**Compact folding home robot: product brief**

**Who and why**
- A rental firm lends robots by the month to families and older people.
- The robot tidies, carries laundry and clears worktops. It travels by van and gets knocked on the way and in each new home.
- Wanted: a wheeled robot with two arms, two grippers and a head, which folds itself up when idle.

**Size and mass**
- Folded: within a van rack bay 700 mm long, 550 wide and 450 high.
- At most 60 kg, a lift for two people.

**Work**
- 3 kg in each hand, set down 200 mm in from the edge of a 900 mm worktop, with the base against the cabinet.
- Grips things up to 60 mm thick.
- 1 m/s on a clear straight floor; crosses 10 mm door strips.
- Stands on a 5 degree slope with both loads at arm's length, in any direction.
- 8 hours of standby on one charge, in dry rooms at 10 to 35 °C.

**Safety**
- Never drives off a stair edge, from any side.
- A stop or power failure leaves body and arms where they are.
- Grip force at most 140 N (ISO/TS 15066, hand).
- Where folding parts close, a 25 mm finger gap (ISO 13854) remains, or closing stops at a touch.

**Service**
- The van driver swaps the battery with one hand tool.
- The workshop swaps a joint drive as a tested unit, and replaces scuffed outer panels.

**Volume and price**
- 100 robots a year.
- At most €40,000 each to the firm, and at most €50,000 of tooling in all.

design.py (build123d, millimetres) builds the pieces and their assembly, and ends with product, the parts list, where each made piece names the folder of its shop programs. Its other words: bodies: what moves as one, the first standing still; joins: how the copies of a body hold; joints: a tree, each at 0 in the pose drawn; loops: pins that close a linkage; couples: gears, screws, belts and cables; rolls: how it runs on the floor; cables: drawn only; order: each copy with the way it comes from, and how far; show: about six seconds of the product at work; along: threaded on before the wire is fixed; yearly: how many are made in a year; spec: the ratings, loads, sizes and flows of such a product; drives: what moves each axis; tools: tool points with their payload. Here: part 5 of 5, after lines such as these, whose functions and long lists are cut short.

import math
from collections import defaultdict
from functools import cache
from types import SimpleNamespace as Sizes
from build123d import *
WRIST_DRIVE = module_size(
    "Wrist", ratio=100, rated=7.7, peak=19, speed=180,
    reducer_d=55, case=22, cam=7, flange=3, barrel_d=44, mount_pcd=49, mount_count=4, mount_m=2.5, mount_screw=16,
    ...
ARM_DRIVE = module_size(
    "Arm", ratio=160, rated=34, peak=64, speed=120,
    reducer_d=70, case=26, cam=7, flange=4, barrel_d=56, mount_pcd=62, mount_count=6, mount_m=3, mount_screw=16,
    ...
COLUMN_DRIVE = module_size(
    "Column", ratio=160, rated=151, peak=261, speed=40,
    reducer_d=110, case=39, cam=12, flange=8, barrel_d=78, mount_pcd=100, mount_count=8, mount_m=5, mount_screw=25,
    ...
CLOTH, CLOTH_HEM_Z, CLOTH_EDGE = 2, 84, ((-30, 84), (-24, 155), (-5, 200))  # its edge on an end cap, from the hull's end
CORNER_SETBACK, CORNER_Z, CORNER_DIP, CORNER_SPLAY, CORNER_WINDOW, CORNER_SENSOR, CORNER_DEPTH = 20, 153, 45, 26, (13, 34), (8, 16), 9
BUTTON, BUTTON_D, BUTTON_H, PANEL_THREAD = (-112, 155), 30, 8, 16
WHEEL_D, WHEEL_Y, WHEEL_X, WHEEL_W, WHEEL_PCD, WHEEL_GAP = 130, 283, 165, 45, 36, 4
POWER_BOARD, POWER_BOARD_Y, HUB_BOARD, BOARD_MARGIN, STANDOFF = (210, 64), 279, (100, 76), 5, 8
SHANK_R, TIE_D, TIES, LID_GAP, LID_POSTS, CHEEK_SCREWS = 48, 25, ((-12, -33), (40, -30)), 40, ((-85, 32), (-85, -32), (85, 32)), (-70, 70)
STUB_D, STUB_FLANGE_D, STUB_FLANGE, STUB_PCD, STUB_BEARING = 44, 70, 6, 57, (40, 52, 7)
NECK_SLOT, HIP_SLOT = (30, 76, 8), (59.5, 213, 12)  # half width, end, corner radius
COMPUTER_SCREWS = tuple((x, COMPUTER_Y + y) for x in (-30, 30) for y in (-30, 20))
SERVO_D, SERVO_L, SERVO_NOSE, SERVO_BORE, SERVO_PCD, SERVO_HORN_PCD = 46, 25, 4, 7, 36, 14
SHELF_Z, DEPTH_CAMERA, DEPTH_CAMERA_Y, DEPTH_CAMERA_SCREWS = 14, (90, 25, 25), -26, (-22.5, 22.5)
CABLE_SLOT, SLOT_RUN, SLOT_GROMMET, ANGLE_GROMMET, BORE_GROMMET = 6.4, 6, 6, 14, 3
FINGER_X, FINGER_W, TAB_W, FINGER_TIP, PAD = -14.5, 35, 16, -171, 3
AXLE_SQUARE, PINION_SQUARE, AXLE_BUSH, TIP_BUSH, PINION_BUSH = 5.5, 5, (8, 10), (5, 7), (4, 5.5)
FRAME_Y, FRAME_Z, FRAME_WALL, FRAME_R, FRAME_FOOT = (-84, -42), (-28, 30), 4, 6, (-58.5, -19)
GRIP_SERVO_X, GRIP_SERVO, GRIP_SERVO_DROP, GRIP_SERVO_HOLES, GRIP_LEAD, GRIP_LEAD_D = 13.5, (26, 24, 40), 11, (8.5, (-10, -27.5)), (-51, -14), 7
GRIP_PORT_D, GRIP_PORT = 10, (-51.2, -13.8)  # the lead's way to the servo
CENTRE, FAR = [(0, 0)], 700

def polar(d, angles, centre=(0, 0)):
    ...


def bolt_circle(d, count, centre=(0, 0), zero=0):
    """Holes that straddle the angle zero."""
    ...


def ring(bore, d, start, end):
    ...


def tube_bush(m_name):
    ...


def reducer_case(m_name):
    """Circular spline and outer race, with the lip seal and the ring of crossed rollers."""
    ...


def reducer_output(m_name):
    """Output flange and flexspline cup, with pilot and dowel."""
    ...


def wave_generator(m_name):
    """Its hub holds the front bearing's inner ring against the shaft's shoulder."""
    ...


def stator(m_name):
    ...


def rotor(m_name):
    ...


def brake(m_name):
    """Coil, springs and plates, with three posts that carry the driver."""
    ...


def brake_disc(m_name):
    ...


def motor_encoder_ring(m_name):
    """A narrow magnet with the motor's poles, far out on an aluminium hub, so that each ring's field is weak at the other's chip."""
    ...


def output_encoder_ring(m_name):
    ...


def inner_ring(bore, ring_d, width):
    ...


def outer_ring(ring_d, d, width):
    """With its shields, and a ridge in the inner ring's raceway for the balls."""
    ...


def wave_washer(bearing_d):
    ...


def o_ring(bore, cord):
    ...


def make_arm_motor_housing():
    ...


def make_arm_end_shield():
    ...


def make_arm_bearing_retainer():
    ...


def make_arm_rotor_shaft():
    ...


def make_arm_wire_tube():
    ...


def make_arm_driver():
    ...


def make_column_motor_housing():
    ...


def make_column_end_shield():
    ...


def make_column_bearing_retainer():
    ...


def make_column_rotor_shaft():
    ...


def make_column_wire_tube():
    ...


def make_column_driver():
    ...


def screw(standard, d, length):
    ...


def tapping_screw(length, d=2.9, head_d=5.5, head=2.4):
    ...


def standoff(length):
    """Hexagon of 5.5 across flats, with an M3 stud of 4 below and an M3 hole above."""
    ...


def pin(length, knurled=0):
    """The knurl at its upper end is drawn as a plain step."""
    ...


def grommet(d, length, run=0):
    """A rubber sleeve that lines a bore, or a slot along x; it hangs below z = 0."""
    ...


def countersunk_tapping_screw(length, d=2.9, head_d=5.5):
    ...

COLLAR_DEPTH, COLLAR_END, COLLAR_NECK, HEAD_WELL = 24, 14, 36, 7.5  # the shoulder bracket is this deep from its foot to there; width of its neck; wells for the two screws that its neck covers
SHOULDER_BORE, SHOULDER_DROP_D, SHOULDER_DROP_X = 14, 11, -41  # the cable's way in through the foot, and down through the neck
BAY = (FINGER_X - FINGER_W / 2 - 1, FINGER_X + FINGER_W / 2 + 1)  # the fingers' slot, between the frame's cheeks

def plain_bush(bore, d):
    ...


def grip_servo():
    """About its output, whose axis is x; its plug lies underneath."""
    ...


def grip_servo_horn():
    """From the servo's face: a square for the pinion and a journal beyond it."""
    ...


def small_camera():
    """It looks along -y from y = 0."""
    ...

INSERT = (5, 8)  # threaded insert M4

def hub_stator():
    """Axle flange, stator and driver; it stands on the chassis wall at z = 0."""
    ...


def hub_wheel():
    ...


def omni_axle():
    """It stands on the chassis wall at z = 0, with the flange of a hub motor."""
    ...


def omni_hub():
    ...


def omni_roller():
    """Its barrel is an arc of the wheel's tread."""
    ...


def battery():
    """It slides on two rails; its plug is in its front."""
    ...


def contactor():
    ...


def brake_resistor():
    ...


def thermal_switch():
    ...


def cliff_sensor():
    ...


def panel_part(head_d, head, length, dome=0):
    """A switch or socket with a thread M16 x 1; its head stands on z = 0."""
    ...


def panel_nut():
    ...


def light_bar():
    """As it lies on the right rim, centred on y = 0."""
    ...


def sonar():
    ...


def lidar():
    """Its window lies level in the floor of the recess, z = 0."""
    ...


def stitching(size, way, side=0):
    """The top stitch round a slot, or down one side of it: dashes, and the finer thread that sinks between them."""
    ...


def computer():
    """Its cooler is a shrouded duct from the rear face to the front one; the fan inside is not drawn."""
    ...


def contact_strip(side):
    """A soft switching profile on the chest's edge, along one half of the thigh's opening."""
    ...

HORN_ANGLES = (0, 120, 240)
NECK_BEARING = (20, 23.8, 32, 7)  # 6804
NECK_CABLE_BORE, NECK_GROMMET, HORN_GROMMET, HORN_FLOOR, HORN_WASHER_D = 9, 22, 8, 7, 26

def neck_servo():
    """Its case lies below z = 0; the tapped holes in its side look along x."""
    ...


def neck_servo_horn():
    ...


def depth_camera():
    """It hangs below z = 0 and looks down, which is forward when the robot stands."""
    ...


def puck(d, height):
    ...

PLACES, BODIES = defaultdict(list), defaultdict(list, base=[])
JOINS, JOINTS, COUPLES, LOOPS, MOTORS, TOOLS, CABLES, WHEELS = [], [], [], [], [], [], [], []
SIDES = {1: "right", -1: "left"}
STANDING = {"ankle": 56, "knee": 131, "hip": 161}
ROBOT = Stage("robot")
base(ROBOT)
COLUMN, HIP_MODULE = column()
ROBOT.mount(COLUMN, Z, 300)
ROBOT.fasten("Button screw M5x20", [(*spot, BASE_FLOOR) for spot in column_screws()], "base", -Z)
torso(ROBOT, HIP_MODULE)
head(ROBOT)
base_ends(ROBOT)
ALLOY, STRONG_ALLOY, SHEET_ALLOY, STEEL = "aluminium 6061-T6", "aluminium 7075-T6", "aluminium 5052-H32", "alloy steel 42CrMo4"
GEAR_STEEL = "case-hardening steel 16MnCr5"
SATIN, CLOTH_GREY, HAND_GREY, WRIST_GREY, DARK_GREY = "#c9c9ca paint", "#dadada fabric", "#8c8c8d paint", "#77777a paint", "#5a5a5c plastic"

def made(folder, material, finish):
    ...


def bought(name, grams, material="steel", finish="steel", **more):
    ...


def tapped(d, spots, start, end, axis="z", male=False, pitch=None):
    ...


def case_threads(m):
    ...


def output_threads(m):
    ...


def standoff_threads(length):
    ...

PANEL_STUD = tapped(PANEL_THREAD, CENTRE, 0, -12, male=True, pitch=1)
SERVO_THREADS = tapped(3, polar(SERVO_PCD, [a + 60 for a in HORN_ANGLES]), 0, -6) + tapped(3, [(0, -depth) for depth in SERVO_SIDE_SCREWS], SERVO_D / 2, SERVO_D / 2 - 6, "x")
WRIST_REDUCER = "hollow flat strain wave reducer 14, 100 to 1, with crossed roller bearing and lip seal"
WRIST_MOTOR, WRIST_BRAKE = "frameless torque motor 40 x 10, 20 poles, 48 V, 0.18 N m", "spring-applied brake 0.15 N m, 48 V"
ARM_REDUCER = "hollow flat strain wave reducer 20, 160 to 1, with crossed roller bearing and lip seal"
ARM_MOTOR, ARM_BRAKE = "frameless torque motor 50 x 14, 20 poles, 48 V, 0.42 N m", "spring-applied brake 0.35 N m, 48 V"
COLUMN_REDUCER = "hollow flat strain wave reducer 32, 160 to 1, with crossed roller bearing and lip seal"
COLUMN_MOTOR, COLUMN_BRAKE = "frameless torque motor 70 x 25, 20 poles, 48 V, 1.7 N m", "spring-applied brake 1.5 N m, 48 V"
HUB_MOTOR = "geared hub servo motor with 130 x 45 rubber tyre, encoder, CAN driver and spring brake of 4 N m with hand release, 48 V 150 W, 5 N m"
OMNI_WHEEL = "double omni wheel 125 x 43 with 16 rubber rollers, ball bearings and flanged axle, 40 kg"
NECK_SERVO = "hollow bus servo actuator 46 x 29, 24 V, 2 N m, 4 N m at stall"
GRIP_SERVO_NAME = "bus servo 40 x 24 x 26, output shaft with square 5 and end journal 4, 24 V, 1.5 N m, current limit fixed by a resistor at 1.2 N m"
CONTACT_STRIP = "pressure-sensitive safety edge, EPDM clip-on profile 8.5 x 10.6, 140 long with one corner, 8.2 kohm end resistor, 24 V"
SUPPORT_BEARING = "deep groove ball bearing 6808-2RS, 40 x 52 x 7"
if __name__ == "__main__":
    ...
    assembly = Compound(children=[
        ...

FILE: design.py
        *[at * output_encoder_ring("Wrist") for at in PLACES["Wrist output encoder ring"]],  # Wrist output encoder ring
        *[at * outer_ring(WRIST_DRIVE.bearing_ring, WRIST_DRIVE.bearing_d, WRIST_DRIVE.bearing_w) for at in PLACES["Wrist bearing outer ring"]],  # Wrist bearing outer ring
        *[at * inner_ring(WRIST_DRIVE.bearing_bore, WRIST_DRIVE.bearing_ring, WRIST_DRIVE.bearing_w) for at in PLACES["Wrist bearing inner ring"]],  # Wrist bearing inner ring
        *[at * wave_washer(WRIST_DRIVE.bearing_d) for at in PLACES["Wrist wave washer"]],  # Wrist wave washer
        *[at * tube_bush("Wrist") for at in PLACES["Wrist tube bush"]],  # Wrist tube bush
        *[at * grommet(WRIST_DRIVE.pilot_d, BORE_GROMMET) for at in PLACES["Wrist grommet"]],  # Wrist grommet
        *[at * o_ring(WRIST_DRIVE.shield_d, WRIST_DRIVE.cord) for at in PLACES["Wrist O-ring"]],  # Wrist O-ring
        *[at * make_arm_motor_housing() for at in PLACES["Arm motor housing"]],  # Arm motor housing
        *[at * make_arm_end_shield() for at in PLACES["Arm end shield"]],  # Arm end shield
        *[at * make_arm_bearing_retainer() for at in PLACES["Arm bearing retainer"]],  # Arm bearing retainer
        *[at * make_arm_rotor_shaft() for at in PLACES["Arm rotor shaft"]],  # Arm rotor shaft
        *[at * make_arm_wire_tube() for at in PLACES["Arm wire tube"]],  # Arm wire tube
        *[at * make_arm_driver() for at in PLACES["Arm driver"]],  # Arm driver
        *[at * reducer_case("Arm") for at in PLACES["Arm reducer case"]],  # Arm reducer case
        *[at * reducer_output("Arm") for at in PLACES["Arm reducer output"]],  # Arm reducer output
        *[at * wave_generator("Arm") for at in PLACES["Arm wave generator"]],  # Arm wave generator
        *[at * stator("Arm") for at in PLACES["Arm stator"]],  # Arm stator
        *[at * rotor("Arm") for at in PLACES["Arm rotor"]],  # Arm rotor
        *[at * brake("Arm") for at in PLACES["Arm brake"]],  # Arm brake
        *[at * brake_disc("Arm") for at in PLACES["Arm brake disc"]],  # Arm brake disc
        *[at * motor_encoder_ring("Arm") for at in PLACES["Arm motor encoder ring"]],  # Arm motor encoder ring
        *[at * output_encoder_ring("Arm") for at in PLACES["Arm output encoder ring"]],  # Arm output encoder ring
        *[at * outer_ring(ARM_DRIVE.bearing_ring, ARM_DRIVE.bearing_d, ARM_DRIVE.bearing_w) for at in PLACES["Arm bearing outer ring"]],  # Arm bearing outer ring
        *[at * inner_ring(ARM_DRIVE.bearing_bore, ARM_DRIVE.bearing_ring, ARM_DRIVE.bearing_w) for at in PLACES["Arm bearing inner ring"]],  # Arm bearing inner ring
        *[at * wave_washer(ARM_DRIVE.bearing_d) for at in PLACES["Arm wave washer"]],  # Arm wave washer
        *[at * tube_bush("Arm") for at in PLACES["Arm tube bush"]],  # Arm tube bush
        *[at * grommet(ARM_DRIVE.pilot_d, BORE_GROMMET) for at in PLACES["Arm grommet"]],  # Arm grommet
        *[at * o_ring(ARM_DRIVE.shield_d, ARM_DRIVE.cord) for at in PLACES["Arm O-ring"]],  # Arm O-ring
        *[at * make_column_motor_housing() for at in PLACES["Column motor housing"]],  # Column motor housing
        *[at * make_column_end_shield() for at in PLACES["Column end shield"]],  # Column end shield
        *[at * make_column_bearing_retainer() for at in PLACES["Column bearing retainer"]],  # Column bearing retainer
        *[at * make_column_rotor_shaft() for at in PLACES["Column rotor shaft"]],  # Column rotor shaft
        *[at * make_column_wire_tube() for at in PLACES["Column wire tube"]],  # Column wire tube
        *[at * make_column_driver() for at in PLACES["Column driver"]],  # Column driver
        *[at * reducer_case("Column") for at in PLACES["Column reducer case"]],  # Column reducer case
        *[at * reducer_output("Column") for at in PLACES["Column reducer output"]],  # Column reducer output
        *[at * wave_generator("Column") for at in PLACES["Column wave generator"]],  # Column wave generator
        *[at * stator("Column") for at in PLACES["Column stator"]],  # Column stator
        *[at * rotor("Column") for at in PLACES["Column rotor"]],  # Column rotor
        *[at * brake("Column") for at in PLACES["Column brake"]],  # Column brake
        *[at * brake_disc("Column") for at in PLACES["Column brake disc"]],  # Column brake disc
        *[at * motor_encoder_ring("Column") for at in PLACES["Column motor encoder ring"]],  # Column motor encoder ring
        *[at * output_encoder_ring("Column") for at in PLACES["Column output encoder ring"]],  # Column output encoder ring
        *[at * outer_ring(COLUMN_DRIVE.bearing_ring, COLUMN_DRIVE.bearing_d, COLUMN_DRIVE.bearing_w) for at in PLACES["Column bearing outer ring"]],  # Column bearing outer ring
        *[at * inner_ring(COLUMN_DRIVE.bearing_bore, COLUMN_DRIVE.bearing_ring, COLUMN_DRIVE.bearing_w) for at in PLACES["Column bearing inner ring"]],  # Column bearing inner ring
        *[at * wave_washer(COLUMN_DRIVE.bearing_d) for at in PLACES["Column wave washer"]],  # Column wave washer
        *[at * tube_bush("Column") for at in PLACES["Column tube bush"]],  # Column tube bush
        *[at * grommet(COLUMN_DRIVE.pilot_d, BORE_GROMMET) for at in PLACES["Column grommet"]],  # Column grommet
        *[at * o_ring(COLUMN_DRIVE.shield_d, COLUMN_DRIVE.cord) for at in PLACES["Column O-ring"]],  # Column O-ring
        *[at * hub_stator() for at in PLACES["Hub motor"]],  # Hub motor

        *[at * hub_wheel() for at in PLACES["Drive wheel"]],  # Drive wheel
        *[at * omni_axle() for at in PLACES["Omni wheel axle"]],  # Omni wheel axle
        *[at * omni_hub() for at in PLACES["Omni wheel hub"]],  # Omni wheel hub
        *[at * omni_roller() for at in PLACES["Omni wheel roller"]],  # Omni wheel roller
        *[at * battery() for at in PLACES["Battery"]],  # Battery
        *[at * contactor() for at in PLACES["Contactor"]],  # Contactor
        *[at * brake_resistor() for at in PLACES["Brake resistor"]],  # Brake resistor
        *[at * panel_part(BUTTON_D, BUTTON_H + CLOTH, 30, dome=3) for at in PLACES["Stop button"]],  # Stop button
        *[at * panel_part(19, 3, 30) for at in PLACES["Main switch"]],  # Main switch
        *[at * panel_part(19, 2, 30) for at in PLACES["Reset button"]],  # Reset button
        *[at * panel_part(20, 5, 30) for at in PLACES["Front cap socket"]],  # Front cap socket
        *[at * thermal_switch() for at in PLACES["Thermal switch"]],  # Thermal switch
        *[at * panel_part(19, 2, 30) for at in PLACES["Release button"]],  # Release button
        *[at * panel_part(20, 5, 30) for at in PLACES["Charging socket"]],  # Charging socket
        *[at * panel_part(20, 9, 30) for at in PLACES["Wheel release knob"]],  # Wheel release knob
        *[at * panel_nut() for at in PLACES["Panel nut"]],  # Panel nut
        *[at * light_bar() for at in PLACES["Light bar"]],  # Light bar
        *[at * sonar() for at in PLACES["Ultrasonic sensor"]],  # Ultrasonic sensor
        *[at * cliff_sensor() for at in PLACES["Cliff sensor"]],  # Cliff sensor
        *[at * puck(*CORNER_SENSOR) for at in PLACES["Corner cliff sensor"]],  # Corner cliff sensor
        *[at * lidar() for at in PLACES["Lidar"]],  # Lidar
        *[at * computer() for at in PLACES["Computer"]],  # Computer
        *[at * contact_strip(1) for at in PLACES["Right contact strip"]],  # Right contact strip
        *[at * contact_strip(-1) for at in PLACES["Left contact strip"]],  # Left contact strip
        *[at * neck_servo() for at in PLACES["Neck servo"]],  # Neck servo
        *[at * neck_servo_horn() for at in PLACES["Neck servo horn"]],  # Neck servo horn
        *[at * outer_ring(*NECK_BEARING[1:]) for at in PLACES["Neck bearing outer ring"]],  # Neck bearing outer ring
        *[at * inner_ring(*NECK_BEARING[:2], NECK_BEARING[3]) for at in PLACES["Neck bearing inner ring"]],  # Neck bearing inner ring
        *[at * outer_ring(46, *STUB_BEARING[1:]) for at in PLACES["Support bearing outer ring"]],  # Support bearing outer ring
        *[at * inner_ring(STUB_BEARING[0], 46, STUB_BEARING[2]) for at in PLACES["Support bearing inner ring"]],  # Support bearing inner ring
        *[at * depth_camera() for at in PLACES["Depth camera"]],  # Depth camera
        *[at * small_camera() for at in PLACES["Small depth camera"]],  # Small depth camera
        *[at * puck(20, 5) for at in PLACES["Microphone array"]],  # Microphone array
        *[at * puck(20, 5) for at in PLACES["Speaker"]],  # Speaker
        *[at * grip_servo() for at in PLACES["Gripper servo"]],  # Gripper servo
        *[at * grip_servo_horn() for at in PLACES["Gripper servo horn"]],  # Gripper servo horn
        *[at * pin(FINGER_W, 8) for at in PLACES["Finger pin"]],  # Finger pin
        *[at * pin(45) for at in PLACES["Knuckle pin"]],  # Knuckle pin
        *[at * pin(10) for at in PLACES["Dowel"]],  # Dowel
        *[at * plain_bush(*AXLE_BUSH) for at in PLACES["Axle bush"]],  # Axle bush
        *[at * plain_bush(*TIP_BUSH) for at in PLACES["Axle tip bush"]],  # Axle tip bush
        *[at * plain_bush(*PINION_BUSH) for at in PLACES["Pinion bush"]],  # Pinion bush
        *[at * stitching(NECK_SLOT, -1) for at in PLACES["Neck stitching"]],  # Neck stitching
        *[at * stitching(HIP_SLOT, 1, 1) for at in PLACES["Right hip stitching"]],  # Right hip stitching
        *[at * stitching(HIP_SLOT, 1, -1) for at in PLACES["Left hip stitching"]],  # Left hip stitching
        *[at * grommet(CABLE_SLOT, SLOT_GROMMET, SLOT_RUN) for at in PLACES["Slot grommet"]],  # Slot grommet
        *[at * grommet(CABLE_SLOT, ANGLE_GROMMET, SLOT_RUN) for at in PLACES["Long slot grommet"]],  # Long slot grommet
        *[at * grommet(SHOULDER_BORE, BORE_GROMMET) for at in PLACES["Shoulder grommet"]],  # Shoulder grommet
        *[at * grommet(SHOULDER_DROP_D, COLLAR_DEPTH / 2 - SHOULDER_BORE / 2) for at in PLACES["Drop grommet"]],  # Drop grommet
        *[at * grommet(SERVO_BORE, HORN_GROMMET) for at in PLACES["Horn grommet"]],  # Horn grommet
        *[at * grommet(NECK_CABLE_BORE, NECK_GROMMET) for at in PLACES["Neck grommet"]],  # Neck grommet
        *[at * grommet(GRIP_PORT_D, GRIP_SERVO_X - BAY[1]) for at in PLACES["Frame grommet"]],  # Frame grommet
        *[at * grommet(GRIP_LEAD_D, FRAME_FOOT[1] - FRAME_Z[0]) for at in PLACES["Foot grommet"]],  # Foot grommet
        *[at * countersunk_tapping_screw(13) for at in PLACES["Neck lid screw"]],  # Neck lid screw
        *[at * standoff(STANDOFF) for at in PLACES["Board standoff"]],  # Board standoff
        *[at * standoff(LID_GAP) for at in PLACES["Lid standoff"]],  # Lid standoff
        *[at * ring(4, INSERT[0], -INSERT[1], 0) for at in PLACES["Threaded insert"]],  # Threaded insert
        *[at * tapping_screw(16) for at in PLACES["Cover screw"]],  # Cover screw
        *[at * tapping_screw(9.5) for at in PLACES["Short cover screw"]],  # Short cover screw
        *[at * screw("ISO7380", 3, 6) for at in PLACES["Button screw M3x6"]],  # Button screw M3x6
        *[at * screw("ISO7380", 3, 8) for at in PLACES["Button screw M3x8"]],  # Button screw M3x8
        *[at * screw("ISO7380", 3, 16) for at in PLACES["Button screw M3x16"]],  # Button screw M3x16
        *[at * screw("ISO7380", 4, 10) for at in PLACES["Button screw M4x10"]],  # Button screw M4x10
        *[at * screw("ISO7380", 5, 20) for at in PLACES["Button screw M5x20"]],  # Button screw M5x20
        *[at * screw("ISO4762", 2.5, 16) for at in PLACES["Cap screw M2.5x16"]],  # Cap screw M2.5x16
        *[at * screw("ISO4762", 2.5, 18) for at in PLACES["Cap screw M2.5x18"]],  # Cap screw M2.5x18
        *[at * screw("ISO4762", 2.5, 20) for at in PLACES["Cap screw M2.5x20"]],  # Cap screw M2.5x20
        *[at * screw("ISO4762", 2.5, 35) for at in PLACES["Cap screw M2.5x35"]],  # Cap screw M2.5x35
        *[at * screw("ISO4762", 3, 10) for at in PLACES["Cap screw M3x10"]],  # Cap screw M3x10
        *[at * screw("ISO4762", 3, 16) for at in PLACES["Cap screw M3x16"]],  # Cap screw M3x16
        *[at * screw("ISO4762", 3, 20) for at in PLACES["Cap screw M3x20"]],  # Cap screw M3x20
        *[at * screw("ISO4762", 3, 25) for at in PLACES["Cap screw M3x25"]],  # Cap screw M3x25
        *[at * screw("ISO4762", 3, 35) for at in PLACES["Cap screw M3x35"]],  # Cap screw M3x35
        *[at * screw("ISO4762", 3, 40) for at in PLACES["Cap screw M3x40"]],  # Cap screw M3x40
        *[at * screw("ISO4762", 3, 55) for at in PLACES["Cap screw M3x55"]],  # Cap screw M3x55
        *[at * screw("ISO4762", 4, 12) for at in PLACES["Cap screw M4x12"]],  # Cap screw M4x12
        *[at * screw("ISO4762", 4, 16) for at in PLACES["Cap screw M4x16"]],  # Cap screw M4x16
        *[at * screw("ISO4762", 4, 20) for at in PLACES["Cap screw M4x20"]],  # Cap screw M4x20
        *[at * screw("ISO4762", 5, 12) for at in PLACES["Cap screw M5x12"]],  # Cap screw M5x12
        *[at * screw("ISO4762", 5, 20) for at in PLACES["Cap screw M5x20"]],  # Cap screw M5x20
        *[at * screw("ISO4762", 5, 25) for at in PLACES["Cap screw M5x25"]],  # Cap screw M5x25
        *[at * screw("ISO4762", 6, 20) for at in PLACES["Cap screw M6x20"]],  # Cap screw M6x20
        *[at * screw("ISO4762", 8, 25) for at in PLACES["Cap screw M8x25"]],  # Cap screw M8x25
        *[at * screw("ISO10642", 2, 4) for at in PLACES["Countersunk screw M2x4"]],  # Countersunk screw M2x4
        *[at * screw("ISO10642", 2, 8) for at in PLACES["Countersunk screw M2x8"]],  # Countersunk screw M2x8
        *[at * screw("ISO10642", 3, 6) for at in PLACES["Countersunk screw M3x6"]],  # Countersunk screw M3x6
        *[at * screw("ISO10642", 3, 16) for at in PLACES["Countersunk screw M3x16"]],  # Countersunk screw M3x16
        *[at * screw("ISO10642", 6, 20) for at in PLACES["Countersunk screw M6x20"]],  # Countersunk screw M6x20
    ])

product = {
    "name": "Folding home robot",
    "yearly": 100,
    # Cap screws are of class 12.9, button and countersunk screws 10.9; those that enter metal are set with threadlocker, which is not listed as a join
    "pieces": {
        "Chassis": made("chassis", SHEET_ALLOY, "#b0b0b1 paint"),
        "Hull": made("hull", SHEET_ALLOY, "#b0b0b1 paint"),
        "Battery cradle": made("battery_cradle", "PA12", "white plastic"),
        "Battery bar": made("battery_bar", SHEET_ALLOY, "aluminium"),
        "End cap": made("end_cap", "ABS", "#b0b0b1 plastic"),
        "Tray": made("tray", "ABS", DARK_GREY),
        "Right base cloth": made("right_base_cloth", "fabric", CLOTH_GREY),
        "Left base cloth": made("left_base_cloth", "fabric", CLOTH_GREY),
        "Cap cloth": made("cap_cloth", "fabric", CLOTH_GREY),
        "Corner seat": made("corner_seat", "PA12", SATIN),
        "Sensor bezel": made("sensor_bezel", "PA12", "#7a7a7a paint"),
        "Socket panel": made("socket_panel", "PA12", "#7a7a7a paint"),
        "Power board": made("power_board", "FR4", "green plastic"),
        "Hub board": made("hub_board", "FR4", "green plastic"),
        "Right foot plate": made("right_foot_plate", ALLOY, "aluminium"),
        "Left foot plate": made("left_foot_plate", ALLOY, "aluminium"),
        "Right thigh plate": made("right_thigh_plate", ALLOY, "aluminium"),
        "Left thigh plate": made("left_thigh_plate", ALLOY, "aluminium"),
        "Right shank plate": made("right_shank_plate", ALLOY, "aluminium"),
        "Left shank plate": made("left_shank_plate", ALLOY, "aluminium"),
        "Column spacer": made("column_spacer", ALLOY, "aluminium"),
        "Tie bar": made("tie_bar", ALLOY, "aluminium"),
        "Support stub": made("support_stub", ALLOY, "aluminium"),
        "Foot hood": made("foot_hood", SHEET_ALLOY, SATIN),
        "Thigh band": made("thigh_band", SHEET_ALLOY, SATIN),
        "Shank lid": made("shank_lid", SHEET_ALLOY, SATIN),
        "Shank cheek": made("shank_cheek", "PC-ABS", SATIN),
        "Hip ring": made("hip_ring", "PA12", SATIN),
        "Badge": made("badge", "PA12", "#8e8e8f paint"),
        "Badge dish": made("badge_dish", "PA12", SATIN),
        "Right torso plate": made("right_torso_plate", ALLOY, "aluminium"),
        "Left torso plate": made("left_torso_plate", ALLOY, "aluminium"),
        "Torso deck": made("torso_deck", ALLOY, "aluminium"),
        "Right neck cheek": made("right_neck_cheek", ALLOY, "aluminium"),
        "Left neck cheek": made("left_neck_cheek", ALLOY, "aluminium"),
        "Back shell": made("back_shell", "ABS", "white plastic"),
        "Right chest shell": made("right_chest_shell", "ABS", "white plastic"),
        "Left chest shell": made("left_chest_shell", "ABS", "white plastic"),
        "Back cloth": made("back_cloth", "fabric", CLOTH_GREY),
        "Right chest cloth": made("right_chest_cloth", "fabric", CLOTH_GREY),
        "Left chest cloth": made("left_chest_cloth", "fabric", CLOTH_GREY),
        "Right chest panel": made("right_chest_panel", "fabric", CLOTH_GREY),
        "Left chest panel": made("left_chest_panel", "fabric", CLOTH_GREY),
        "Hub guard": made("hub_guard", "PA12", "white plastic"),
        "Shell lug": made("shell_lug", "PA12", "white plastic"),
        "Cap tongue": made("cap_tongue", "PA12", "white plastic"),
        "Cap lug": made("cap_lug", "PA12", "white plastic"),
        "Neck link": made("neck_link", "PA12", SATIN),
        "Neck lid": made("neck_lid", ALLOY, SATIN),
        "Horn washer": made("horn_washer", SHEET_ALLOY, "aluminium"),
        "Head shell": made("head_shell", "PA12", "#0c0c0c paint"),
        "Visor": made("visor", "PC", "#080808 plastic"),
        "Visor lug": made("visor_lug", "PA12", "black plastic"),
        "Shoulder bracket": made("shoulder_bracket", STRONG_ALLOY, "aluminium"),
        "Shoulder angle": made("shoulder_angle", STRONG_ALLOY, "aluminium"),
        "Upper arm beam": made("upper_arm_beam", STRONG_ALLOY, "aluminium"),
        "Right forearm beam": made("right_forearm_beam", STRONG_ALLOY, "aluminium"),
        "Left forearm beam": made("left_forearm_beam", STRONG_ALLOY, "aluminium"),
        "Wrist fork": made("wrist_fork", STRONG_ALLOY, "aluminium"),
        "Wrist cross": made("wrist_cross", STRONG_ALLOY, "aluminium"),
        "Hand plate": made("hand_plate", STRONG_ALLOY, "aluminium"),
        "Shoulder cover A": made("shoulder_cover_a", "PA12", SATIN),
        "Shoulder cover B": made("shoulder_cover_b", "PA12", SATIN),
        "Shoulder end cap": made("shoulder_end_cap", "PA12", SATIN),
        "Right shoulder cap": made("right_shoulder_cap", "PA12", SATIN),
        "Right shoulder belly": made("right_shoulder_belly", "PA12", SATIN),
        "Left shoulder cap": made("left_shoulder_cap", "PA12", SATIN),
        "Left shoulder belly": made("left_shoulder_belly", "PA12", SATIN),
        "Right upper arm top": made("right_upper_arm_top", "PA12", SATIN),
        "Right upper arm bottom": made("right_upper_arm_bottom", "PA12", SATIN),
        "Left upper arm top": made("left_upper_arm_top", "PA12", SATIN),
        "Left upper arm bottom": made("left_upper_arm_bottom", "PA12", SATIN),
        "Right forearm shell": made("right_forearm_shell", "PA12", SATIN),
        "Right forearm lid": made("right_forearm_lid", "PA12", SATIN),
        "Left forearm shell": made("left_forearm_shell", "PA12", SATIN),
        "Left forearm lid": made("left_forearm_lid", "PA12", SATIN),
        "Fork cheek": made("fork_cheek", "PA12", SATIN),
        "Fork nose": made("fork_nose", "PA12", SATIN),
        "Right wrist top": made("right_wrist_top", "PA12", WRIST_GREY),
        "Right wrist bottom": made("right_wrist_bottom", "PA12", WRIST_GREY),
        "Left wrist top": made("left_wrist_top", "PA12", WRIST_GREY),
        "Left wrist bottom": made("left_wrist_bottom", "PA12", WRIST_GREY),
        "Right palm": made("right_palm", "PA12", HAND_GREY),
        "Left palm": made("left_palm", "PA12", HAND_GREY),
        "Palm lid": made("palm_lid", "PA12", HAND_GREY),
        "Hand sole": made("hand_sole", "PA12", HAND_GREY),
        "Right finger frame": made("right_finger_frame", STRONG_ALLOY, HAND_GREY),
        "Left finger frame": made("left_finger_frame", STRONG_ALLOY, HAND_GREY),
        "Finger crank": made("finger_crank", STRONG_ALLOY, HAND_GREY),
        "Knuckle": made("knuckle", "PA12", HAND_GREY),
        "Finger": made("finger", "PA12", HAND_GREY),
        "Finger pad": made("finger_pad", "rubber NBR", "black rubber"),
        "Finger gear": made("finger_gear", GEAR_STEEL, "steel"),
        "Finger pinion": made("finger_pinion", GEAR_STEEL, "steel"),
        "Finger sector": made("finger_sector", GEAR_STEEL, "steel"),
        "Finger axle": made("finger_axle", STEEL, "steel"),
        "Camera window": made("camera_window", "acrylic", "#606062 plastic"),
        "Wrist motor housing": made("wrist_motor_housing", ALLOY, "aluminium"),
        "Wrist end shield": made("wrist_end_shield", ALLOY, "aluminium"),
        "Wrist bearing retainer": made("wrist_bearing_retainer", SHEET_ALLOY, "aluminium"),
        "Wrist rotor shaft": made("wrist_rotor_shaft", STEEL, "steel"),
        "Wrist wire tube": made("wrist_wire_tube", ALLOY, "aluminium"),
        "Wrist driver": made("wrist_driver", "FR4", "green plastic"),
        "Wrist reducer case": bought(WRIST_REDUCER, 170, threads=case_threads(WRIST_DRIVE)),
        "Wrist reducer output": bought(WRIST_REDUCER, 110, threads=output_threads(WRIST_DRIVE)),
        "Wrist wave generator": bought(WRIST_REDUCER, 22),
        "Wrist stator": bought(WRIST_MOTOR, 62, finish="copper"),
        "Wrist rotor": bought(WRIST_MOTOR, 18),
        "Wrist brake": bought(WRIST_BRAKE, 50, finish="blackened steel"),
        "Wrist brake disc": bought(WRIST_BRAKE, 4),
        "Wrist motor encoder ring": bought("magnetic encoder ring 28 x 24, NdFeB, 20 poles, on its aluminium hub", 4, finish="blackened steel"),
        "Wrist output encoder ring": bought("magnetic encoder ring 20 x 7.5 x 1.6, NdFeB, 2 poles across", 3.2, finish="blackened steel"),
        "Wrist bearing outer ring": {"bought": "BEARING 6801"},
        "Wrist bearing inner ring": {"bought": "BEARING 6801"},
        "Wrist wave washer": bought("wave spring washer for bearing 6801, 20.6 x 16.4 x 0.3, free height 1.6, 40 N at 0.8", 0.3, "spring steel"),
        "Wrist tube bush": bought("self-lubricating polymer plain bush 8 x 9 x 4", 0.1, "plastic", "#8a8a8a plastic"),
        "Wrist grommet": bought("sleeve grommet 18 x 3, EPDM", 0.1, "rubber", "black rubber"),
        "Wrist O-ring": {"bought": "ORING 41x1"},
        "Arm motor housing": made("arm_motor_housing", ALLOY, "aluminium"),
        "Arm end shield": made("arm_end_shield", ALLOY, "aluminium"),
        "Arm bearing retainer": made("arm_bearing_retainer", SHEET_ALLOY, "aluminium"),
        "Arm rotor shaft": made("arm_rotor_shaft", STEEL, "steel"),
        "Arm wire tube": made("arm_wire_tube", ALLOY, "aluminium"),
        "Arm driver": made("arm_driver", "FR4", "green plastic"),
        "Arm reducer case": bought(ARM_REDUCER, 330, threads=case_threads(ARM_DRIVE)),
        "Arm reducer output": bought(ARM_REDUCER, 220, threads=output_threads(ARM_DRIVE)),
        "Arm wave generator": bought(ARM_REDUCER, 50),
        "Arm stator": bought(ARM_MOTOR, 120, finish="copper"),
        "Arm rotor": bought(ARM_MOTOR, 38),
        "Arm brake": bought(ARM_BRAKE, 85, finish="blackened steel"),
        "Arm brake disc": bought(ARM_BRAKE, 8),
        "Arm motor encoder ring": bought("magnetic encoder ring 36 x 32, NdFeB, 20 poles, on its aluminium hub", 5, finish="blackened steel"),
        "Arm output encoder ring": bought("magnetic encoder ring 23 x 11.5 x 1.6, NdFeB, 2 poles across", 3.7, finish="blackened steel"),
        "Arm bearing outer ring": {"bought": "BEARING 6803"},
        "Arm bearing inner ring": {"bought": "BEARING 6803"},
        "Arm wave washer": bought("wave spring washer for bearing 6803, 25.6 x 21.4 x 0.3, free height 1.6, 40 N at 0.8", 0.4, "spring steel"),
        "Arm tube bush": bought("self-lubricating polymer plain bush 12 x 13 x 4", 0.1, "plastic", "#8a8a8a plastic"),
        "Arm grommet": bought("sleeve grommet 24 x 3, EPDM", 0.2, "rubber", "black rubber"),
        "Arm O-ring": {"bought": "ORING 52x1"},
        "Column motor housing": made("column_motor_housing", ALLOY, "aluminium"),
        "Column end shield": made("column_end_shield", ALLOY, "aluminium"),
        "Column bearing retainer": made("column_bearing_retainer", SHEET_ALLOY, "aluminium"),
        "Column rotor shaft": made("column_rotor_shaft", STEEL, "steel"),
        "Column wire tube": made("column_wire_tube", ALLOY, "aluminium"),
        "Column driver": made("column_driver", "FR4", "green plastic"),
        "Column reducer case": bought(COLUMN_REDUCER, 1050, threads=case_threads(COLUMN_DRIVE)),
        "Column reducer output": bought(COLUMN_REDUCER, 720, threads=output_threads(COLUMN_DRIVE)),
        "Column wave generator": bought(COLUMN_REDUCER, 170),
        "Column stator": bought(COLUMN_MOTOR, 360, finish="copper"),
        "Column rotor": bought(COLUMN_MOTOR, 155),
        "Column brake": bought(COLUMN_BRAKE, 330, finish="blackened steel"),
        "Column brake disc": bought(COLUMN_BRAKE, 25),
        "Column motor encoder ring": bought("magnetic encoder ring 50 x 46, NdFeB, 20 poles, on its aluminium hub", 8, finish="blackened steel"),
        "Column output encoder ring": bought("magnetic encoder ring 30 x 18.5 x 1.6, NdFeB, 2 poles across", 5.2, finish="blackened steel"),
        "Column bearing outer ring": {"bought": "BEARING 6805"},
        "Column bearing inner ring": {"bought": "BEARING 6805"},
        "Column wave washer": bought("wave spring washer for bearing 6805, 36.6 x 32.4 x 0.3, free height 1.6, 40 N at 0.8", 0.6, "spring steel"),
        "Column tube bush": bought("self-lubricating polymer plain bush 19 x 20 x 4", 0.2, "plastic", "#8a8a8a plastic"),
        "Column grommet": bought("sleeve grommet 44 x 3, EPDM", 0.3, "rubber", "black rubber"),
        "Column O-ring": {"bought": "ORING 86x1.5"},
        "Hub motor": bought(HUB_MOTOR, 1100, threads=tapped(5, bolt_circle(WHEEL_PCD, 4), 0, 9)),
        "Drive wheel": bought(HUB_MOTOR, 1000, finish="black rubber"),
        "Omni wheel axle": bought(OMNI_WHEEL, 170, threads=tapped(5, bolt_circle(WHEEL_PCD, 4), 0, 9)),
        "Omni wheel hub": bought(OMNI_WHEEL, 150, "PA6", "black plastic"),
        "Omni wheel roller": bought(OMNI_WHEEL, 10, "plastic", "black rubber"),
        "Battery": bought("lithium-ion battery pack 48 V 12 Ah with protection board and thermistor", 3400, "plastic", "black plastic"),
        "Contactor": bought("DC contactor 60 V 50 A with mirror contact, coil 24 V 3 W", 130, "plastic", "black plastic"),
        "Brake resistor": bought("aluminium-housed resistor 4.7 ohm 50 W", 32, "aluminium", "aluminium"),
        "Stop button": bought("latching stop button M16, head 30, two break contacts, 60 V 3 A", 22, "plastic", "#bdbdbe plastic", threads=PANEL_STUD),
        "Main switch": bought("latching push switch M16, 60 V 5 A", 14, threads=PANEL_STUD),
        "Reset button": bought("momentary push button M16, 60 V 5 A", 14, threads=PANEL_STUD),
        "Front cap socket": bought("circular panel socket M16, 6 poles, 60 V 2 A", 14, threads=PANEL_STUD),
        "Thermal switch": bought("bimetal thermal switch 20 x 8 x 4, opens at 100 C, 60 V 2 A", 3),
        "Release button": bought("momentary push button M16, 60 V 5 A", 14, threads=PANEL_STUD),
        "Charging socket": bought("circular panel socket M16, 2 poles and a pilot contact, 60 V 5 A", 12, threads=PANEL_STUD),
        "Wheel release knob": bought("locking pull knob M16 for two Bowden cables, with two break contacts, 60 V 3 A", 35, "plastic", "black plastic", threads=PANEL_STUD),
        "Panel nut": bought("panel nut M16 x 1, 19 across flats", 3, "brass", threads=tapped(PANEL_THREAD, CENTRE, 0, 3, pitch=1)),
        "Light bar": bought("LED status light bar 24 x 6, 24 V 0.3 W", 1, "PC", "white plastic"),
        "Ultrasonic sensor": bought("ultrasonic distance sensor 13, 24 V 0.2 W", 5, "plastic", "#6a6a6a plastic"),
        "Cliff sensor": bought("time-of-flight floor sensor 16 x 16 x 8, 24 V 0.2 W", 3, "plastic", "black plastic"),
        "Corner cliff sensor": bought("time-of-flight distance sensor, barrel 8 x 16, narrow beam, range 500, 24 V 0.2 W", 3, "plastic", "black plastic"),
        "Lidar": bought("solid-state lidar 46 x 30 x 25, field 100 x 50 degrees, 24 V 3 W", 45, "plastic", "#3c3c3c plastic"),
        "Computer": bought("embedded computer with ducted cooler and fan, 275 TOPS, 24 V 60 W", 700, "aluminium", "black paint", threads=tapped(4, COMPUTER_SCREWS, 0, 9)),
        "Right contact strip": bought(CONTACT_STRIP, 10, "rubber", "#8a8a8a rubber"),
        "Left contact strip": bought(CONTACT_STRIP, 10, "rubber", "#8a8a8a rubber"),
        "Neck servo": bought(NECK_SERVO, 110, "aluminium", "black paint", threads=SERVO_THREADS),
        "Neck servo horn": bought(NECK_SERVO, 15, finish="blackened steel", threads=tapped(2.5, polar(SERVO_HORN_PCD, [a + 60 for a in HORN_ANGLES]), SERVO_NOSE, -4)),
        "Neck bearing outer ring": {"bought": "BEARING 6804"},
        "Neck bearing inner ring": {"bought": "BEARING 6804"},
        "Support bearing outer ring": bought(SUPPORT_BEARING, 17),
        "Support bearing inner ring": bought(SUPPORT_BEARING, 15),
        "Depth camera": bought("stereo depth camera 90 x 25 x 25 with hub, 5 V 3 W", 75, "aluminium", "black paint", threads=tapped(3, [(x, 0) for x in DEPTH_CAMERA_SCREWS], 0, -6)),
        "Small depth camera": bought("depth camera module 36.5 x 19.4 x 10.5, 5 to 24 V, 1 W", 10, "plastic", "black plastic"),
        "Microphone array": bought("microphone array module 20 x 5, 5 V", 2, "plastic", "black plastic"),
        "Speaker": bought("speaker 20 x 5, 8 ohm 1 W", 4, "plastic", "black plastic"),
        "Gripper servo": bought(GRIP_SERVO_NAME, 52, "plastic", "black plastic"),
        "Gripper servo horn": bought(GRIP_SERVO_NAME, 4),
        "Finger pin": bought("knurled pin 3 x 35, one end knurled over 8, stainless", 1.9, "stainless steel"),
        "Knuckle pin": bought("hardened dowel pin 3 m6 x 45, steel, DIN 6325", 2.5),
        "Dowel": {"bought": "ISO2338 3x10"},
        "Axle bush": bought("oiled sintered bronze bush 8 x 10 x 4", 0.8, "bronze", "brass"),
        "Axle tip bush": bought("oiled sintered bronze bush 5 x 7 x 4", 0.5, "bronze", "brass"),
        "Pinion bush": bought("oiled sintered bronze bush 4 x 5.5 x 4", 0.3, "bronze", "brass"),
        "Neck stitching": bought("polyester top-stitch thread", 0.2, "thread", "#8a8a8a fabric", flexible=True),
        "Right hip stitching": bought("polyester top-stitch thread", 0.1, "thread", "#8a8a8a fabric", flexible=True),
        "Left hip stitching": bought("polyester top-stitch thread", 0.1, "thread", "#8a8a8a fabric", flexible=True),
        "Slot grommet": bought("sleeve grommet 10 x 6, EPDM, pressed oval", 0.1, "rubber", "black rubber"),
        "Long slot grommet": bought("sleeve grommet 10 x 14, EPDM, pressed oval", 0.3, "rubber", "black rubber"),
        "Shoulder grommet": bought("sleeve grommet 14 x 3, EPDM", 0.1, "rubber", "black rubber"),
        "Drop grommet": bought("sleeve grommet 11 x 5, EPDM", 0.1, "rubber", "black rubber"),
        "Horn grommet": bought("sleeve grommet 7 x 8, EPDM", 0.1, "rubber", "black rubber"),
        "Neck grommet": bought("sleeve grommet 9 x 22, EPDM", 0.5, "rubber", "black rubber"),
        "Frame grommet": bought("sleeve grommet 10 x 9.5, EPDM", 0.2, "rubber", "black rubber"),
        "Foot grommet": bought("sleeve grommet 7 x 9, EPDM", 0.1, "rubber", "black rubber"),
        "Neck lid screw": bought("countersunk tapping screw ISO 7050 ST2.9 x 13", 0.5, threads=tapped(2.9, CENTRE, -1.7, -13, male=True, pitch=-1.1)),
        "Board standoff": bought("male-female hexagon standoff M3 x 8 + 4, 5.5 across flats, brass", 1.7, "brass", "brass", threads=standoff_threads(STANDOFF)),
        "Lid standoff": bought("male-female hexagon standoff M3 x 40 + 4, 5.5 across flats, brass", 8.8, "brass", "brass", threads=standoff_threads(LID_GAP)),
        "Threaded insert": {"bought": "INSERT M4x8"},
        "Cover screw": {"bought": "TAPPING 2.9x16"},
        "Short cover screw": {"bought": "TAPPING 2.9x9.5"},
        "Button screw M3x6": {"bought": "ISO7380 M3x6"},
        "Button screw M3x8": {"bought": "ISO7380 M3x8"},
        "Button screw M3x16": {"bought": "ISO7380 M3x16"},
        "Button screw M4x10": {"bought": "ISO7380 M4x10"},
        "Button screw M5x20": {"bought": "ISO7380 M5x20"},
        "Cap screw M2.5x16": {"bought": "ISO4762 M2.5x16"},
        "Cap screw M2.5x18": {"bought": "ISO4762 M2.5x18"},
        "Cap screw M2.5x20": {"bought": "ISO4762 M2.5x20"},
        "Cap screw M2.5x35": {"bought": "ISO4762 M2.5x35"},
        "Cap screw M3x10": {"bought": "ISO4762 M3x10"},
        "Cap screw M3x16": {"bought": "ISO4762 M3x16"},
        "Cap screw M3x20": {"bought": "ISO4762 M3x20"},
        "Cap screw M3x25": {"bought": "ISO4762 M3x25"},
        "Cap screw M3x35": {"bought": "ISO4762 M3x35"},
        "Cap screw M3x40": {"bought": "ISO4762 M3x40"},
        "Cap screw M3x55": {"bought": "ISO4762 M3x55"},
        "Cap screw M4x12": {"bought": "ISO4762 M4x12"},
        "Cap screw M4x16": {"bought": "ISO4762 M4x16"},
        "Cap screw M4x20": {"bought": "ISO4762 M4x20"},
        "Cap screw M5x12": {"bought": "ISO4762 M5x12"},
        "Cap screw M5x20": {"bought": "ISO4762 M5x20"},
        "Cap screw M5x25": {"bought": "ISO4762 M5x25"},
        "Cap screw M6x20": {"bought": "ISO4762 M6x20"},
        "Cap screw M8x25": {"bought": "ISO4762 M8x25"},
        "Countersunk screw M2x4": {"bought": "ISO10642 M2x4"},
        "Countersunk screw M2x8": {"bought": "ISO10642 M2x8"},
        "Countersunk screw M3x6": {"bought": "ISO10642 M3x6"},
        "Countersunk screw M3x16": {"bought": "ISO10642 M3x16"},
        "Countersunk screw M6x20": {"bought": "ISO10642 M6x20"},
    },
    "bodies": dict(BODIES),
    "joins": JOINS,
    "joints": JOINTS,
    "couples": COUPLES,
    "loops": LOOPS,
    "drives": MOTORS,
    "tools": TOOLS,
    "rolls": {"along": [0, -1, 0], "wheels": WHEELS},
    # Rails. The battery (48 V, 12 Ah, 30 A, with its own protection and thermistor) feeds the power board in the base (cable 6), which measures its voltage and counts its charge on a shunt.
    #   A 5 A fuse and the main switch give the standby rail (48 V, 3.7 A), and from it a converter the base's sensor rail (24 V, 1 A). An electrolytic capacitor at each end damps the standby rail.
    #   The drive rail (48 V, 15 A) comes through a 15 A blade fuse rated for 58 V, the contactor (cables 6 and 3) and three MOSFETs; a fourth charges it first, through a wire-wound 10 ohm.
    #   The brake rail (48 V, 2.3 A) hangs on the drive rail by a diode and a 3 A fuse, and feeds the 17 joint brakes' coils alone, each through a logic-level MOSFET on its driver.
    #   Above 57 V a chopper puts the brake resistor (cable 3) across the drive rail, through a slow 3 A fuse; the supervisor reads the chopper's output,
    #   and a thermal switch on the resistor (cable 2) lies in the contactor's coil circuit.
    #   The charging socket (54.6 V, 3 A) leads to the battery through a diode and a fuse. While its pilot contact or its voltage shows a plug, the supervisor keeps the drive rail off.
    # Stop. One contact of each button and of the wheel release knob lies in the contactor's coil circuit, the other in the MOSFETs' gate circuit. Either cuts the drive rail:
    #   column, arms, neck and wheels lose their power, and the brakes shut. The grippers stay where they are on the standby rail, so that a stop drops nothing;
    #   the links gain leverage as they open, so a resistor in each servo fixes its current limit at 1.2 N m, and the pads press with 128 N at most at any opening,
    #   under the 140 N that ISO/TS 15066 allows on a hand. A supervisor on the power board compares both loops, the mirror contact and the rail's voltage,
    #   and switches on again only after the reset button has been pressed and let go; that button carries a signal only.
    #   The release button, in series with a MOSFET that the supervisor closes only on a fresh press during a stop, feeds the brake rail from the standby rail. No motor's bridge lies on that rail:
    #   the driver of a joint that is pushed opens its brake in short pulses, so that the limb gives way slowly, and a long press opens the grippers.
    #   The wheel release knob opens the wheels' brakes without any supply, by two Bowden cables (4); while it is out, the robot can't be started.
    # Edges. The wheels' brakes give 2.0 m/s2 loaded. With 50 ms of delay, 0.5 m/s then takes 88 mm, and the corner sensors see an edge 160 before an axle and 120 beside a wheel.
    #   The controller holds the robot to that speed in reverse, in turns and with the column raised; full speed, which takes 380, is allowed only straight ahead over floor that the lidar sees.
    # Balance. Column and arms can reach further than the base bears: the controller allows only poses whose mass centre, with the load that the arms' currents show, lies 60 inside the wheels.
    # Base. Each hub motor has its driver and its brake inside: drive rail through a 7 A fuse, and CAN, cable 4. Lidar: sensor rail and one Ethernet pair, cable 4.
    #   Ultrasonic and cliff sensors: sensor rail and CAN, cables 2, gathered into one plug for each end cap; the corner sensors share the light bars' plugs.
    #   The front cap's plug goes into a socket beside the battery, whose lead (cable 4) stays on the power board. Light bars, buttons, switch, knob and charging socket: cables 3.
    # Column. The trunk (cable 6: drive rail on three cores of 0.35 mm2, standby rail, brake rail, CAN FD) is chained from the power board to the drivers of ankle, knee and hip
    #   (7 A peak each), through their wire tubes, and on to the hub board under the torso's deck; the lidar's pair runs past the drivers in the same sleeve.
    #   The hub board has a 5 A fuse for each arm, and two converters on the standby rail: one for the computer (24 V, 3.5 A; cable 5, with three CAN buses and the lidar's pair),
    #   and one for the servo rail (24 V, 3.5 A), which feeds grippers, hand cameras and the arm drivers' logic. A MOSFET passes it on to the neck only while the drive rail is up.
    #   The two contact strips on the chest go to monitored inputs of the computer (cables 2). The hip folds its last 30 degrees at 10 a second, and opens again at a touch.
    # Arms. Each has a CAN bus of its own, and draws 5 A at most, to which the controller holds the sum of its drivers. Drive rail, brake rail, servo rail and CAN are chained
    #   from driver to driver through the wire tubes: cable 4 with 0.35 mm2 to the elbow (4.8 A peak a motor), then cable 3 with twice 0.14 mm2 (2.3 A peak a motor).
    #   Each wrist driver has one socket, with two contacts a pole, and the lead to the next is soldered in.
    #   The chain ends at the gripper's servo, with a jumper to its camera; the camera's frames go to the computer by a micro coax in the same sleeve.
    # Each driver has three phase leads to its stator and two to its brake; its two encoder chips face the rings on rotor shaft and wire tube, and a table, taken as the module is run in, corrects each for the other's ring.
    #   It opens the brake with the rail's full voltage, and then chops the coil down to 40% of it, which holds the brake open and keeps the module cool.
    # Neck and head. From the hub board, one cable reaches the pitch servo, with a jumper to the turn servo (24 V, 1 A for both, and the column's CAN);
    #   another passes from the computer through both axes to the depth camera, on which the front camera, the microphones and the speaker hang.
    # Where a cable crosses a joint, its fine-stranded cores lie loose and with slack in a braided sleeve, which its diameter includes, and wind round each other as the joint turns.
    #   Their contacts are crimped on the bench, pass the wire tube and click into the plug's housing beyond it; ties, plugs and single cores are not drawn
    # Heat. The motors lose theirs through housings and brackets. The computer's fan draws 4 l/s from the thigh's opening, through the hub guard's grille, which the cooler's mouth abuts,
    #   and blows it into the torso, which it leaves 16 K warmer at the neck and the shoulders; folded, the intake keeps 1500 mm2.
    "cables": CABLES,
    "order": ROBOT.steps,
    "show": [
        {"move": STANDING, "seconds": 2.5},
        {"move": {"roll": 250, "neck pitch": -25, "neck turn": 30, **{f"{name} {joint}": angle for name in SIDES.values() for joint, angle in (
            ("shoulder pitch", -45), ("shoulder roll", 25), ("arm turn", -10), ("elbow", 125), ("forearm turn", 70), ("wrist pitch", 25), ("wrist yaw", 20), ("grip", 200))}}, "seconds": 2},
        {"move": {"neck turn": 0, "right grip": 25, "left grip": 25, "right shoulder roll": 10, "left shoulder roll": 10}, "seconds": 0.8},
        {"move": {"neck turn": -30, "right elbow": 85, "left elbow": 85, "right shoulder pitch": -30, "left shoulder pitch": -30}, "seconds": 1},
    ],
    "spec": {"grams": 50000, "volts": 48, "size": [None, None, 400]},
}
